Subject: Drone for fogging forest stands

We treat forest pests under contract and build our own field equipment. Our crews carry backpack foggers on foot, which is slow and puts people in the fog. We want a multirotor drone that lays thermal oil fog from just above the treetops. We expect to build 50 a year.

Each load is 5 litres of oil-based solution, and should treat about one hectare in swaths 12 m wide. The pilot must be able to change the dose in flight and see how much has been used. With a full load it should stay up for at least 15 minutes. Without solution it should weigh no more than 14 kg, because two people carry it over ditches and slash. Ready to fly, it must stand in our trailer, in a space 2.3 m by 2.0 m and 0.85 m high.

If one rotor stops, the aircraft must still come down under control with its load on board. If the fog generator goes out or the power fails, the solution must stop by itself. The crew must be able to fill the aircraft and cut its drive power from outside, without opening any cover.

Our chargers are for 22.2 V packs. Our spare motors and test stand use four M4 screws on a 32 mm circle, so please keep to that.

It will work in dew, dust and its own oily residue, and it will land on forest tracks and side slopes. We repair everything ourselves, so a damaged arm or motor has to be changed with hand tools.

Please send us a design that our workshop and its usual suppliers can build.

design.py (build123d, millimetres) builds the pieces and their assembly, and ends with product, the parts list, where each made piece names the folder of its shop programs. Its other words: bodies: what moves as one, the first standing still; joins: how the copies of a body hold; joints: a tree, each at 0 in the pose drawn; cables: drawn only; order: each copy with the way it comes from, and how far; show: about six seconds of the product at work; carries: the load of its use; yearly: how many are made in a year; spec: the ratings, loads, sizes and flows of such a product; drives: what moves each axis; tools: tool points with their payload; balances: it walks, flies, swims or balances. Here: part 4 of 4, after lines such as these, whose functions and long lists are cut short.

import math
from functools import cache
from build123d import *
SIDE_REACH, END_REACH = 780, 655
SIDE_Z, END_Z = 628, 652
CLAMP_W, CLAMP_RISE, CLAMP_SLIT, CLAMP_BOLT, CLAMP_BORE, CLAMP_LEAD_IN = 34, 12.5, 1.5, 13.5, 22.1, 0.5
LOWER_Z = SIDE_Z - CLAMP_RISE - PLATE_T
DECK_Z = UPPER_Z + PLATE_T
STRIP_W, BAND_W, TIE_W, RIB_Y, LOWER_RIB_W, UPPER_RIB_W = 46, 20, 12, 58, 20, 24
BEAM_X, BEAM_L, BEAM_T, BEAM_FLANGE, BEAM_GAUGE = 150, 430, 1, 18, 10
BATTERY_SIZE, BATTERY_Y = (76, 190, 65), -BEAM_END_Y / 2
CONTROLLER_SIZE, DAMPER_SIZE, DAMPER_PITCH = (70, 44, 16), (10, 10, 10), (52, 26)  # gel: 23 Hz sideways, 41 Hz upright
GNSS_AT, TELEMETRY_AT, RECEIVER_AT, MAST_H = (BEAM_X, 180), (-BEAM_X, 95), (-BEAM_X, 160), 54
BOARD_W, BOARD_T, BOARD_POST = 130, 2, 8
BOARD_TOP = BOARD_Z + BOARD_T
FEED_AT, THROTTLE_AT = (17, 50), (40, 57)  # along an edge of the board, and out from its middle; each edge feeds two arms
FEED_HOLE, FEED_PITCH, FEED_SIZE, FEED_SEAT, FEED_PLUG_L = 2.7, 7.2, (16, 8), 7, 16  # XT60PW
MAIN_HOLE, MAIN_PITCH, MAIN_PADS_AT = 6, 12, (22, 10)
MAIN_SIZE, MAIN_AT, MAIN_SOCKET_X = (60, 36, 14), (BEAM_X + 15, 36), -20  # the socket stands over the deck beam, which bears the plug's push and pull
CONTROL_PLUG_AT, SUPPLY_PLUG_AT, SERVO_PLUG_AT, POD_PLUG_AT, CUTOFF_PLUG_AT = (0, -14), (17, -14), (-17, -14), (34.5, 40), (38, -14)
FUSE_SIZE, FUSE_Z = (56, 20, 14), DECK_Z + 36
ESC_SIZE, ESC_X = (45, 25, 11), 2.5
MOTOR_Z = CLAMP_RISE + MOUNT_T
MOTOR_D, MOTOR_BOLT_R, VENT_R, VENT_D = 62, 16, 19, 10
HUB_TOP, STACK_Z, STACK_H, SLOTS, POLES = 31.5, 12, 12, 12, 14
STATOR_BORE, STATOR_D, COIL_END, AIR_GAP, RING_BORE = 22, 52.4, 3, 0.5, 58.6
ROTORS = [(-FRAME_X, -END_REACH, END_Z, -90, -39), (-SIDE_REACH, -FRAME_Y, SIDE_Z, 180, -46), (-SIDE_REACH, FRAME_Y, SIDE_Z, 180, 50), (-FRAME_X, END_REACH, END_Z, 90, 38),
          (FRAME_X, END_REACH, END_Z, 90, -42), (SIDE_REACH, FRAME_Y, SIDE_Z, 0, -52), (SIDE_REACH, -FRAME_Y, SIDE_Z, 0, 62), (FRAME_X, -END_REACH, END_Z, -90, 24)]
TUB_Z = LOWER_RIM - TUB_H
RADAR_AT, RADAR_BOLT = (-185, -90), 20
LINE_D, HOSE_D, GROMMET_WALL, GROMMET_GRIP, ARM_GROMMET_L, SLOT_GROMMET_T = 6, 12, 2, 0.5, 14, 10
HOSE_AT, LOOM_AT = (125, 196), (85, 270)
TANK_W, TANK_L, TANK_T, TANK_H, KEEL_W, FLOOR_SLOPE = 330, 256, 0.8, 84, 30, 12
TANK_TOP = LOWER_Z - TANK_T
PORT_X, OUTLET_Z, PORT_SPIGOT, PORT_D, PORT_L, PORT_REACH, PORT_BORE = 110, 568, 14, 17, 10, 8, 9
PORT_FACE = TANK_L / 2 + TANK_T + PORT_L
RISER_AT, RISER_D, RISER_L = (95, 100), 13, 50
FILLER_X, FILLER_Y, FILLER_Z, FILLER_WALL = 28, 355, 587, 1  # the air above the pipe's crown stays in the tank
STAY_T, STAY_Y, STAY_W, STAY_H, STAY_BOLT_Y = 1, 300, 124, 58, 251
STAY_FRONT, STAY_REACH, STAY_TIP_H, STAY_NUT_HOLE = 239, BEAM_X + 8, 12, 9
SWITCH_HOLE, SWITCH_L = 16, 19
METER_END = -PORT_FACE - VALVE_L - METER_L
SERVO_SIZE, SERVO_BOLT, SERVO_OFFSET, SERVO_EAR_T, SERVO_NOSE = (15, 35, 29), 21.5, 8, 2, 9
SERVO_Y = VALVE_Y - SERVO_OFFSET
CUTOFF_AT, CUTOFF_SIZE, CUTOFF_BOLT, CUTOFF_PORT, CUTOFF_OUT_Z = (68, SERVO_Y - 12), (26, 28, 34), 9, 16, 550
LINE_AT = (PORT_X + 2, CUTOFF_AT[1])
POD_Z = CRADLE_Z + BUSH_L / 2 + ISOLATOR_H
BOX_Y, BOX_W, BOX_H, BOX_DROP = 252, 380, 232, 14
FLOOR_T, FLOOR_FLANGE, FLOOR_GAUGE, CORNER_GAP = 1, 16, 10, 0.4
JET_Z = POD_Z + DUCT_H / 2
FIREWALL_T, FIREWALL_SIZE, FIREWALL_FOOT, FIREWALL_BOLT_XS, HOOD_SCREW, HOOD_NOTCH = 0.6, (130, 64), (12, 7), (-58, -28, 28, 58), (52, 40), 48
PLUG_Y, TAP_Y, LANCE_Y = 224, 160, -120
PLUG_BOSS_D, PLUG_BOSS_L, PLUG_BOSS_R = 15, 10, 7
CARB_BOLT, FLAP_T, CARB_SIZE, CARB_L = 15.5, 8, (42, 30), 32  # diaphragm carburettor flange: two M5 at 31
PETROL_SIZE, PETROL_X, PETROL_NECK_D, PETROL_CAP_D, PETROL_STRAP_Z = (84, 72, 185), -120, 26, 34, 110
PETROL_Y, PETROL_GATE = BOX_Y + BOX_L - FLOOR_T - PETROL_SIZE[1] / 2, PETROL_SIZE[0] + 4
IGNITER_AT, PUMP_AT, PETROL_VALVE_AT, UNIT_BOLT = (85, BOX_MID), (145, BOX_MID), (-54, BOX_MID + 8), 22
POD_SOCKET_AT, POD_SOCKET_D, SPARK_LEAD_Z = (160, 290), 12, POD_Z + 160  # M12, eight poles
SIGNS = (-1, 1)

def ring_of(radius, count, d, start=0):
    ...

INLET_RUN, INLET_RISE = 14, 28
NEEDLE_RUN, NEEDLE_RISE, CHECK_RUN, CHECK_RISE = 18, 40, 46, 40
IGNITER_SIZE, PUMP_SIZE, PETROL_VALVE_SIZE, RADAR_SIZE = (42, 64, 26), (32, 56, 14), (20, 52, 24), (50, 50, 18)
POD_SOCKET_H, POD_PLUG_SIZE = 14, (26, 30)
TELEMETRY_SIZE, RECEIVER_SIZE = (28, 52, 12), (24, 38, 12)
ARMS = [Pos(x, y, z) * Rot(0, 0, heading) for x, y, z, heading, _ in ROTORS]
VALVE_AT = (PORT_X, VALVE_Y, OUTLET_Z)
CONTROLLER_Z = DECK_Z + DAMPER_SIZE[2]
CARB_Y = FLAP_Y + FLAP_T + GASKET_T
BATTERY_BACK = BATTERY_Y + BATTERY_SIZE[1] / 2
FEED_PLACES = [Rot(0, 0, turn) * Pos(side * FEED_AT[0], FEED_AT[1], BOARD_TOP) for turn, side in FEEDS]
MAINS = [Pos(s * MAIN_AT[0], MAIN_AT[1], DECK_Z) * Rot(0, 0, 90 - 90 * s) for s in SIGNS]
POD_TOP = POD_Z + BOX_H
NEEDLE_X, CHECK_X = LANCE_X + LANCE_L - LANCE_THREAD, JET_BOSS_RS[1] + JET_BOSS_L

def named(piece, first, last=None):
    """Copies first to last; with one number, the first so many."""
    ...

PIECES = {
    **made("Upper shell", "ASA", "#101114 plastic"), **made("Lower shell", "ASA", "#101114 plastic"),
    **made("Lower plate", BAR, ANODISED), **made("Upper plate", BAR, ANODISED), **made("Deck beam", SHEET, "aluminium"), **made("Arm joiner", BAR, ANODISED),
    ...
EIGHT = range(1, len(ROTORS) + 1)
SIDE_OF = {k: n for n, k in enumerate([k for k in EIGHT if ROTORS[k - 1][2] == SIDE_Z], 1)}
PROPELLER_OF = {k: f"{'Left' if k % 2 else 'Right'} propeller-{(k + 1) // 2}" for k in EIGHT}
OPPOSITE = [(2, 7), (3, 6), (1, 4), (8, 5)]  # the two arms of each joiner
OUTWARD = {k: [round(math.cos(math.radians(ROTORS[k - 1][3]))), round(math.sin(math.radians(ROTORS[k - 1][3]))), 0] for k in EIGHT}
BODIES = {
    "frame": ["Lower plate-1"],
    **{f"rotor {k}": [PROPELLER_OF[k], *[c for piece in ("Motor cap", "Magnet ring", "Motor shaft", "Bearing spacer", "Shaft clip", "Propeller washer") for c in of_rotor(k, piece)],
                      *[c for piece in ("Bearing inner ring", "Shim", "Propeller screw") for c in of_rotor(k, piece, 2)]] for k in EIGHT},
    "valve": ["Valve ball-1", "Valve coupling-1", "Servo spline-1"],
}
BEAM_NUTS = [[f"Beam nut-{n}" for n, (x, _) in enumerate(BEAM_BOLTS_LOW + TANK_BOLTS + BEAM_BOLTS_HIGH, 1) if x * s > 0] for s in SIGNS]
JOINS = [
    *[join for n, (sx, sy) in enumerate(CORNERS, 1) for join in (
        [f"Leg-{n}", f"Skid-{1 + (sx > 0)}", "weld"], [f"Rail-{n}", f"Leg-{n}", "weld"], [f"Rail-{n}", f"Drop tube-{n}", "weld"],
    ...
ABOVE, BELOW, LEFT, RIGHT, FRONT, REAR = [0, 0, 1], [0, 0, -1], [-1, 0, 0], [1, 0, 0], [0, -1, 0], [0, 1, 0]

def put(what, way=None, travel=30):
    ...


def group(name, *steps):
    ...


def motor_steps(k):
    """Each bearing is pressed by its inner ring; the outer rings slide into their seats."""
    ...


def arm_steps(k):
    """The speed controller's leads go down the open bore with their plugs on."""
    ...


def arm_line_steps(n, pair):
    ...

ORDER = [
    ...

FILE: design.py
    put("Lance-1", RIGHT, 70), put("Needle valve-1", RIGHT, 20), put("Check valve-1", RIGHT, 50),
    # Airframe
    *[step for k in EIGHT for step in motor_steps(k) + arm_steps(k)],
    *[arm_line_steps(n, pair) for n, pair in enumerate(OPPOSITE, 1)],
    *[group(f"beam {n}", put(f"Deck beam-{n}"), put(nuts[:4], ABOVE, 8), put(nuts[4:], BELOW, 8)) for n, nuts in enumerate(BEAM_NUTS, 1)],
    group("outlet", put("Tank port-1"), put("Tank end-1", REAR), put("Pick up-1", REAR)),
    group("filler", put("Filler pipe-1"), put("Tank neck-1", ABOVE, 50), put("Filler stay-1", FRONT, 180), put("Tank back-1", FRONT)),
    group("tank", put("Tank body-1"), put("Drain boss-1", BELOW), put("@outlet", FRONT, 140), put("@filler", REAR), put(named("Tank baffle", 3), ABOVE, 90), put("Tank lid-1", ABOVE), put("Riser-1", ABOVE),
          put(["Valve body-1", "Valve ball-1"], FRONT), put("Flow meter-1", FRONT), put("Inlet valve-1", ABOVE), put("Drain plug-1", BELOW), put("Strainer-1", ABOVE, 90), put("Safety switch-1", REAR)),
    group("servo", put(["Servo case-1", "Servo spline-1"]), put("Valve coupling-1", BELOW)),
    group("board", put("Power board-1"), put(named("Feed socket", 8), ABOVE)),
    group("tray", put("Upper plate-1"), put(named("Post stud", 4), BELOW, 15)),
    group("tub", put("Lower shell-1"), put(["Line grommet-1", "Loom grommet-1", "Hose grommet-1", *named("Shell mount", 4)], BELOW, 10), put("Radar-1", ABOVE, 110), put(named("Radar screw", 2), BELOW, 10)),
    group("airframe", put("Lower plate-1"), put(named("Board post", 4), BELOW, 15), put([*named("Post stud", 5, 8), *named("Stay nut", 2)], ABOVE, 15), put(named("Leg socket", 4), BELOW), put(named("Socket screw", 16), ABOVE, 10),
          put("@servo", BELOW), put(named("Servo screw", 2), BELOW, 15), put(named("Servo nut", 2), ABOVE), put("Cutoff valve-1", BELOW), put(named("Cutoff screw", 2), ABOVE, 10),
          put("@beam 1", ABOVE), put("@beam 2", ABOVE), put(named("Lower beam screw", 4), BELOW, 10), put("@board", ABOVE, 60), put(named("Board screw", 4), ABOVE, 10),
          *[put(f"@arm line {n}", ABOVE, 70) for n in range(1, len(OPPOSITE) + 1)], put(named("Arm locating screw", 4), BELOW, 10),
          *[put(f"Feed plug-{n}", [round(v) for v in place.y_axis.direction], 15) for n, place in enumerate(FEED_PLACES, 1)], put("@tray", ABOVE), put(named("Arm locating screw", 5, 8), ABOVE, 10),
          put(named("Root bolt", 32), ABOVE, 70), put(named("Root nut", 32), BELOW, 15), put(named("Lower post", 4), BELOW, 15), put([*named("Upper post", 4), *named("Battery stop", 4)], ABOVE, 15),
          put(named("Upper beam screw", 6), ABOVE, 10), put("@tank", BELOW, 120), put([*named("Tank screw", 4), *named("Stay screw", 2)], BELOW, 15),
          *[put(f"@motor {k}", ABOVE, 20) for k in EIGHT], put(named("Mount locating screw", 8), ABOVE, 10), put([*named("Clamp screw", 32), *named("Post screw", 16)], ABOVE, 25),
          put("@tub", BELOW, 130), put(named("Lower shell screw", 4), BELOW, 15)),
    put("@airframe", ABOVE, 110), put(named("Leg screw", 2), LEFT, 50), put(named("Leg screw", 3, 4), RIGHT, 50), put("Pod plug-1", ABOVE, 15),
    # Avionics, supply, lid; the propellers come last
    put([*named("Damper", 4), *named("Battery pad", 4), *named("Stop pad", 4), *named("Main switch", 2), "Satellite unit-1", "Telemetry radio-1", "Receiver-1"], ABOVE, 50), put("Flight controller-1", ABOVE, 50),
    group("cap", put("Tank cap-1"), put("Cap seal-1", BELOW, 20), put("Relief valve-1", ABOVE, 10)), put("@cap", ABOVE),
    *[step for n in (1, 2) for step in (group(f"pack {n}", put(f"Battery-{n}"), put(f"Fuse-{n}", REAR)), put(f"@pack {n}", ABOVE, 60))],
    {"put": named("Battery strap", 4), "in_place": "wound"}, put(named("Battery plug", 2), ABOVE, 60),
    group("lid", put("Upper shell-1"), put(named("Shell mount", 5, 8), ABOVE, 10)), put("@lid", ABOVE, 130), put(named("Upper shell screw", 4), ABOVE, 15),
    put(list(PROPELLER_OF.values()), ABOVE, 20), put(named("Propeller washer", 8), ABOVE, 10), put(named("Propeller screw", 16), ABOVE, 25),
]

RED, DARK, PALE, GREY = "#b81c1c plastic", "black rubber", "#cfd6ea plastic", "#8a8d92 plastic"


def cable(d, finish, *stations):
    return {"d": d, "finish": finish, "through": [["frame", [round(v, 2) for v in place], [round(v, 3) for v in Vector(*way).normalized()]] for place, way in stations]}


def arm_lead(k, d, finish, pole):
    """From a speed controller through its arm and out of the joiner's window, to its plug on the power board."""
    x, y, z, _, _ = ROTORS[k - 1]
    arm, inward = ARMS[k - 1], -Vector(OUTWARD[k])
    reach, window = (SIDE_REACH, Vector(0, y, z)) if k in SIDE_OF else (END_REACH, Vector(x, 0, z))
    home = -Vector(window.X, window.Y).normalized()
    board = lambda along, out, high: -inward * along - home * out + Vector(0, 0, high)
    out, hand = Vector(window.X, window.Y).length, pole * home.cross(inward).Z
    beside, stack = (0, -1.8 * hand) if pole else (-4, 0)
    if pole:
        plug = [(board(FEED_AT[0] + hand * FEED_PITCH / 2, FEED_AT[1] + FEED_SEAT + FEED_PLUG_L, BOARD_TOP + FEED_SIZE[1] / 2), home)]
    else:
        plug = [(board(THROTTLE_AT[0], THROTTLE_AT[1] + 16, BOARD_TOP + 16), home), (board(*THROTTLE_AT, BOARD_TOP), BELOW)]
    return cable(d, finish, *[((arm * Pos(*p)).position, inward) for p in ((ESC_X - ESC_SIZE[0] / 2, 4 * pole, -5), (-80, 3 * pole, -5 if pole else 5))],
                 *[(board(along, out + beside, z + stack), inward) for along in (150, 18 - beside)],
                 (board(5 - beside, out - 13, z + stack), home), (board(5 - beside, out - 30, z + stack), home), (board(8 - 2 * beside, BEAM_X - 15, BOARD_TOP + 18 + stack), home), *plug)


def phase_lead(arm, n, finish):
    """Its loop lets the motor be lifted off, and its plug be reached."""
    (x, y, _), out = ring_of(2.1, 3, 0, 175)[n], n - 1
    way = [((-14 - 5 * out, ESC_SIZE[1] / 2, -4.5), (1, 1, 0)), ((-1, 20 + 3.7 * out, -2), (1, 0, 0.4)), ((13.5 + 4.5 * out, 12 + 2 * out, 0.3), (0.45, -1, 0)),
           ((VENT_R + x, y, CLAMP_RISE), ABOVE), ((VENT_R + x, y, MOTOR_Z + STACK_Z - COIL_END), ABOVE)]
    return cable(3.5, finish, *[((arm * Pos(*p)).position, (arm * Pos(*d)).position - arm.position) for p, d in way])


def arched(start, end, way, rise):
    """Two stations and a raised one halfway, where a lead passes over its mate."""
    return [(start, way), ((Vector(start) + Vector(end)) / 2 + Vector(0, 0, rise), Vector(end) - Vector(start)), (end, way)]


def battery_leads(side):
    """Plus and minus lie side by side from the pack to its plug, plus through the fuse, and from the main switch's studs to the board.
    The loop behind the fuse lets the plug be drawn. The switches face each other, so one pair on each side takes half a twist."""
    inward, outward, wall, loop, slack, twist, leads = (-side, 0, 0), (side, 0, 0), side * (BEAM_X - BATTERY_SIZE[0] / 2), 18, 28, 6, []
    ends, middle = [side * (BEAM_X + s * FUSE_SIZE[0] / 2) for s in SIGNS], BATTERY_BACK + FUSE_SIZE[2] / 2
    turn_x, turn_y, on_switch = ends[1] + side * slack, middle + 10 + loop, lambda *place: (MAINS[side > 0] * Pos(*place)).position
    for finish, pole, apart, behind in ((RED, -1, 0, 0), (DARK, 1, 6, 10)):
        radius, pad = loop + 6 - apart, (side * MAIN_PADS_AT[0], MAIN_PADS_AT[1] + pole * MAIN_PITCH / 2, BOARD_TOP)
        plug, stud = on_switch(MAIN_SOCKET_X + 6.5, -pole * MAIN_PITCH / 2, FUSE_Z - DECK_Z), on_switch(-MAIN_SIZE[0] / 2, -pole * 3, MAIN_SIZE[2] / 2)
        bow = [((wall, middle - 2 * loop - apart, FUSE_Z), inward), ((wall - side * (loop + apart), middle - loop, FUSE_Z), REAR), ((ends[0], middle + behind, FUSE_Z), outward)]
        run = [((ends[1], middle + behind, FUSE_Z), outward), ((turn_x, turn_y - radius, FUSE_Z), outward), ((turn_x + side * radius, turn_y, FUSE_Z), REAR),
               *arched((turn_x, turn_y + radius, FUSE_Z), plug, inward, -pole * twist * (side < 0))]
        leads += [cable(5.5, finish, *stations) for stations in ((bow + run,) if behind else (bow, run))]
        leads.append(cable(5.5, finish, *arched(stud, (side * BOARD_W / 2, pad[1], MAIN_Z), inward, -pole * twist * (side > 0)), (pad, BELOW)))
    return leads


MAIN_Z = DECK_Z + MAIN_SIZE[2] / 2
PORT_Z = CONTROLLER_Z + CONTROLLER_SIZE[2] / 2
PORTS_FRONT, PORTS_REAR, PORTS_SIDE = -RIB_Y - CONTROLLER_SIZE[1] / 2, CONTROLLER_SIZE[1] / 2 - RIB_Y, CONTROLLER_SIZE[0] / 2
TRAY_Z = POD_Z + FLOOR_T
IGNITER_TOP, PETROL_VALVE_TOP = TRAY_Z + IGNITER_SIZE[2], TRAY_Z + PETROL_VALVE_SIZE[2]
# 22.2 V: two 22 Ah packs, each by its own 150 A fuse, 8 AWG pair, keyed plug and main switch, to the power board; 125 A in laden hover.
#   Each main switch reports its pack's current to the flight controller, which holds it to 150 A.
#   The packs give 29 minutes empty, and 18 with the tank kept full.
#   Rotors 1 to 8: a 60 A speed controller in each mount, on a twisted and sleeved 14 AWG pair with an XT60 plug (48 A peak) and a signal lead from the board; three 14 AWG phase leads to the stator.
# 12 V, 2 A, from fuse F1 and converter U1, for the payload alone: by the six-core pod loom and its M12 plug to the igniter, and on to petrol valve and starting pump; by a lead of its own to the cutoff valve.
#   Q1 switches the petrol valve, Q2 the pump, Q3 the spark. The flame signal comes back by the loom and is clamped to 3.3 V; Q4 and Q5 open the cutoff valve only while the petrol is on and the flame burns.
# 5 V, 2 A, from fuse F2 and converter U2, to the flight controller, which feeds and reads, each by its own lead, flow meter, radar, satellite unit, telemetry radio and receiver.
# 5 V, 2 A, from fuse F3 and converter U3, to its second input and its servo rail, which feeds the valve servo.
#   Each two-pole supply lead has a plug of its own series, so none can be swapped: JST VH to the cutoff valve, XH to the flight controller, XA to its servo rail.
#   The control loom carries the eight throttles, the three switch signals, the flame signal and the battery's voltage.
# Stop: the safety switch, outside at the rear, opens both main switches, each by a pole of its own; petrol valve and cutoff valve then shut by their springs.
#   The transmitter's motor cut takes away all eight throttles and drops both valves. There are no brakes or encoders.
#   A second, guarded switch on the transmitter opens both main switches through the flight controller. They stay open until the safety switch is pressed and released; a lost signal leaves them shut.
CABLES = [
    *[arm_lead(k, *lead) for k in EIGHT for lead in ((3.5, RED, 1), (3.5, DARK, -1), (2.2, GREY, 0))],
    *[phase_lead(arm, n, finish) for arm in ARMS for n, finish in enumerate((RED, DARK, "#d8b020 plastic"))],
    *[lead for side in SIGNS for lead in battery_leads(side)],
    *[cable(d, finish, ((*plug, BOARD_TOP), ABOVE), ((*plug, PORT_Z - 22), ABOVE), ((plug[0], PORTS_REAR, PORT_Z), FRONT)) for d, finish, plug in ((5, GREY, CONTROL_PLUG_AT), (3.5, RED, SUPPLY_PLUG_AT), (3.5, RED, SERVO_PLUG_AT))],
    cable(3, DARK, ((GNSS_AT[0], GNSS_AT[1] - 18, DECK_Z + MAST_H), BELOW), ((BEAM_X, 125, DECK_Z + 6), FRONT), ((112, 66, PORT_Z), LEFT), ((58, 25, PORT_Z + 4), FRONT), ((58, -30, PORT_Z), FRONT), ((PORTS_SIDE, -52, PORT_Z), LEFT)),
    cable(3, DARK, ((TELEMETRY_AT[0] + TELEMETRY_SIZE[0] / 2, 80, DECK_Z + 6), RIGHT), ((-64, 35, PORT_Z + 2), FRONT), ((-64, -30, PORT_Z), FRONT), ((-PORTS_SIDE, -62, PORT_Z), RIGHT)),
    cable(3, DARK, ((RECEIVER_AT[0] + RECEIVER_SIZE[0] / 2, RECEIVER_AT[1], DECK_Z + 6), RIGHT), ((-56, 70, PORT_Z + 4), FRONT), ((-56, -28, PORT_Z), FRONT), ((-PORTS_SIDE, -50, PORT_Z), RIGHT)),
    cable(3, DARK, ((PORT_X - SERVO_SIZE[0] / 2, SERVO_Y, LOWER_Z + 14), LEFT), ((62, -140, END_Z + 6), (-1, 1, 1)), ((26, PORTS_FRONT, PORT_Z), REAR)),
    cable(3, DARK, ((PORT_X, METER_END + 14, OUTLET_Z + 12), ABOVE), ((92, -206, LOWER_Z + 8), (-1, 0.2, 1)), ((48, -160, END_Z + 6), (-0.5, 1, 0.6)), ((12, PORTS_FRONT, PORT_Z), REAR)),
    cable(3, DARK, ((RADAR_AT[0], RADAR_AT[1] - RADAR_SIZE[1] / 2, TUB_Z + 10), FRONT), ((-140, -175, TUB_Z + 18), RIGHT), ((-55, -185, LOWER_Z - 19), ABOVE), ((-48, -160, END_Z + 6), (0.3, 1, 1)), ((-12, PORTS_FRONT, PORT_Z), REAR)),
    cable(3.5, DARK, ((*CUTOFF_PLUG_AT, BOARD_TOP), ABOVE), ((48, -38, END_Z), FRONT), ((54, -100, END_Z - 8), (0, -1, -0.3)), ((36, -155, LOWER_Z), (0, -1, -0.8)), ((CUTOFF_AT[0] - CUTOFF_SIZE[0] / 2, CUTOFF_AT[1], LOWER_Z - 18), RIGHT)),
    # The safety switch's two pairs: to the left main switch, and one of them on to the right
    cable(4, DARK, ((-FILLER_X, STAY_Y - SWITCH_L, FILLER_Z), FRONT), ((-36, STAY_FRONT - 10, FILLER_Z - 8), FRONT), ((-50, 160, END_Z - 12), (-0.3, -0.6, 1)), ((-95, 85, DECK_Z), (-0.4, -1, 0.1)), ((MAIN_SIZE[0] / 2 - MAIN_AT[0], MAIN_AT[1] + 13, MAIN_Z - 4), LEFT)),
    cable(3, DARK, *[((s * (MAIN_AT[0] - MAIN_SIZE[0] / 2), MAIN_AT[1] + 13, MAIN_Z), RIGHT) for s in SIGNS]),
    # Each main switch's current signal and off command
    *[cable(3, DARK, ((s * (MAIN_AT[0] - MAIN_SIZE[0] / 2), MAIN_AT[1] - 13, MAIN_Z - 4), (-s, 0, 0)), ((s * 100, 0, PORT_Z - 8), (-s, -1, 0.3)), ((s * 72, -45, PORT_Z), FRONT), ((s * PORTS_SIDE, -72, PORT_Z), (-s, 0, 0))) for s in SIGNS],
    # Pod loom to its plug; from the socket to the igniter, and on to the pump and the petrol valve
    cable(LINE_D, DARK, ((*POD_PLUG_AT, BOARD_TOP), ABOVE), ((POD_PLUG_AT[0], POD_PLUG_AT[1] + 26, END_Z + 1), REAR), ((62, 145, END_Z + 1), REAR), ((80, 200, LOWER_Z - 12), (0.2, 1, -1.2)),
          ((*LOOM_AT, TUB_Z + 12), BELOW), ((*LOOM_AT, TUB_Z - 30), BELOW), ((POD_SOCKET_AT[0] - POD_PLUG_SIZE[1], POD_SOCKET_AT[1], POD_TOP + POD_SOCKET_H + POD_PLUG_SIZE[0] - 8), RIGHT)),
    cable(LINE_D, DARK, ((*POD_SOCKET_AT, POD_TOP - 10), BELOW), ((IGNITER_AT[0] + 8, IGNITER_AT[1] - 22, IGNITER_TOP), BELOW)),
    cable(3.5, DARK, ((IGNITER_AT[0] + IGNITER_SIZE[0] / 2, IGNITER_AT[1] + 16, TRAY_Z + 8), RIGHT), ((PUMP_AT[0] - PUMP_SIZE[0] / 2, PUMP_AT[1] + 16, TRAY_Z + 8), RIGHT)),
    cable(3.5, DARK, ((IGNITER_AT[0] - IGNITER_SIZE[0] / 2, IGNITER_AT[1] + 22, TRAY_Z + 16), LEFT), ((PETROL_VALVE_AT[0] + PETROL_VALVE_SIZE[0] / 2, PETROL_VALVE_AT[1] + 16, TRAY_Z + 16), LEFT)),
    # Screened spark lead, and its return under a nut of the firewall
    cable(LINE_D, RED, ((IGNITER_AT[0] - 8, IGNITER_AT[1] + 18, IGNITER_TOP), ABOVE), ((48, 326, JET_Z + 62), (-0.6, -0.3, 1)), ((0, BOX_Y + 8, SPARK_LEAD_Z), FRONT), ((0, BOX_Y - 2, SPARK_LEAD_Z), FRONT),
          ((0, PLUG_Y, JET_Z + PLUG_BOSS_R + PLUG_BOSS_L + 36), BELOW)),
    cable(2, DARK, ((IGNITER_AT[0] - 14, IGNITER_AT[1] - IGNITER_SIZE[1] / 2, JET_Z - HOOD_SCREW[1] - 4), FRONT), ((HOOD_SCREW[0] + 2, BOX_Y + 3, JET_Z - HOOD_SCREW[1]), (-1, -1, 0))),
    # Petrol through its valve to the carburettor, with a loop that lets the box's back come off; starting air
    cable(5, "#d8c050 plastic", ((PETROL_X + PETROL_SIZE[0] / 2, PETROL_Y + 14, TRAY_Z + 160), RIGHT), ((25, PETROL_Y + 14, TRAY_Z + 118), BELOW), ((-15, PETROL_Y + 10, TRAY_Z + 72), LEFT),
          ((PETROL_VALVE_AT[0], PETROL_Y + 4, PETROL_VALVE_TOP), BELOW)),
    cable(5, "#d8c050 plastic", ((PETROL_VALVE_AT[0], PETROL_VALVE_AT[1] - 14, PETROL_VALVE_TOP), ABOVE), ((-CARB_SIZE[0] / 2, CARB_Y + CARB_L / 2, JET_Z), RIGHT)),
    cable(5, PALE, ((*PUMP_AT, TRAY_Z + PUMP_SIZE[2] + 66), ABOVE), ((118, 308, JET_Z + 44), LEFT), ((CARB_SIZE[0] / 2, CARB_Y + CARB_L / 2, JET_Z), LEFT)),
    # Chamber pressure to the tank in FKM hose; solution from the meter through the cutoff valve to the jet in PTFE line
    cable(HOSE_D, DARK, ((CHECK_X + CHECK_RUN, TAP_Y, JET_Z + CHECK_RISE), ABOVE), ((CHECK_X + CHECK_RUN, TAP_Y + 8, JET_Z + 98), (0, 0.2, 1)), ((105, 186, JET_Z + 146), (1, 0.5, 0.9)), ((*HOSE_AT, JET_Z + 197), ABOVE),
          ((*HOSE_AT, LOWER_Z + 5), ABOVE), ((RISER_AT[0], RISER_AT[1] + INLET_RISE, TANK_TOP + RISER_L + INLET_RUN), FRONT)),
    cable(LINE_D, PALE, ((PORT_X - 11, METER_END, OUTLET_Z), LEFT), ((CUTOFF_AT[0], CUTOFF_AT[1] - CUTOFF_PORT, OUTLET_Z), REAR)),
    cable(LINE_D, PALE, ((CUTOFF_AT[0] + CUTOFF_PORT, CUTOFF_AT[1], CUTOFF_OUT_Z), RIGHT), ((*LINE_AT, TUB_Z + 2), BELOW), ((*LINE_AT, TUB_Z - 8), BELOW), ((160, -172, JET_Z + 150), (0.05, 0.15, -1)),
          ((134, -140, JET_Z + 78), (-1, 0.7, -0.9)), ((NEEDLE_X + NEEDLE_RUN, LANCE_Y, JET_Z + NEEDLE_RISE), BELOW)),
]

product = {
    "name": "Eight-rotor forestry fogging drone",
    "yearly": 50,
    "pieces": PIECES,
    "bodies": BODIES,
    "joins": JOINS,
    "joints": [*[{"name": f"rotor {k}", "type": "hinge", "on": "frame", "moves": f"rotor {k}", "at": [x, y, z + MOTOR_Z + STACK_Z], "axis": [0, 0, 1 if k % 2 else -1]} for k, (x, y, z, _, _) in enumerate(ROTORS, 1)],
               {"name": "valve", "type": "hinge", "on": "frame", "moves": "valve", "at": list(VALVE_AT), "axis": [0, 0, 1], "range": [0, 90]}],
    # 420 rpm/V gives 0.023 N m an ampere: 0.53 N m at 5,200 rpm in laden hover; 48 A, 7,400 rpm and 52 N at full thrust
    "drives": [*[{"joint": f"rotor {k}", "by": [f"Stator-{k}", f"Magnet ring-{k}"], "rated": 0.6, "peak": 1.05, "speed": 7400 * 6} for k in EIGHT],
               {"joint": "valve", "by": ["Servo case-1", "Servo spline-1"], "rated": 0.5, "peak": 0.9, "speed": 300}],
    "tools": [{"on": "Tank body-1", "at": [0, 0, TANK_TOP - TANK_H / 2], "payload_kg": 5}],
    "balances": True,
    "cables": CABLES,
    "order": ORDER,
    "show": [{"move": {f"rotor {k}": 120 for k in EIGHT}, "seconds": 1.5},
             {"move": {**{f"rotor {k}": 360 for k in EIGHT}, "valve": 90}, "seconds": 1.2, "steady": True},
             {"move": {f"rotor {k}": 810 for k in EIGHT}, "seconds": 2, "steady": True},
             {"move": {**{f"rotor {k}": 1080 for k in EIGHT}, "valve": 0}, "seconds": 1.3, "steady": True}],
    "carries": [{"on": ["Tank body-1"], "newtons": 50}],
    "spec": {"grams": 14000, "volts": 22.2, "watts": 2800, "mates": [["Motor base-1", "PCD 32"]], "hot": {"Chamber-1": 800, "Tailpipe-1": 550},
             "loads": [{"on": "Motor cap-1", "newtons": 52, "way": ABOVE}, {"in": "Tank body-1", "bar": 0.1}],
             "flows": [{"of": "oil", "bar": 0.1, "in": [PORT_X, 10 - PORT_FACE, OUTLET_Z], "out": [PORT_X - 10, METER_END, OUTLET_Z], "open": {"valve": 90}, "shut": {"valve": 0}, "bore": 2.5}]},
}
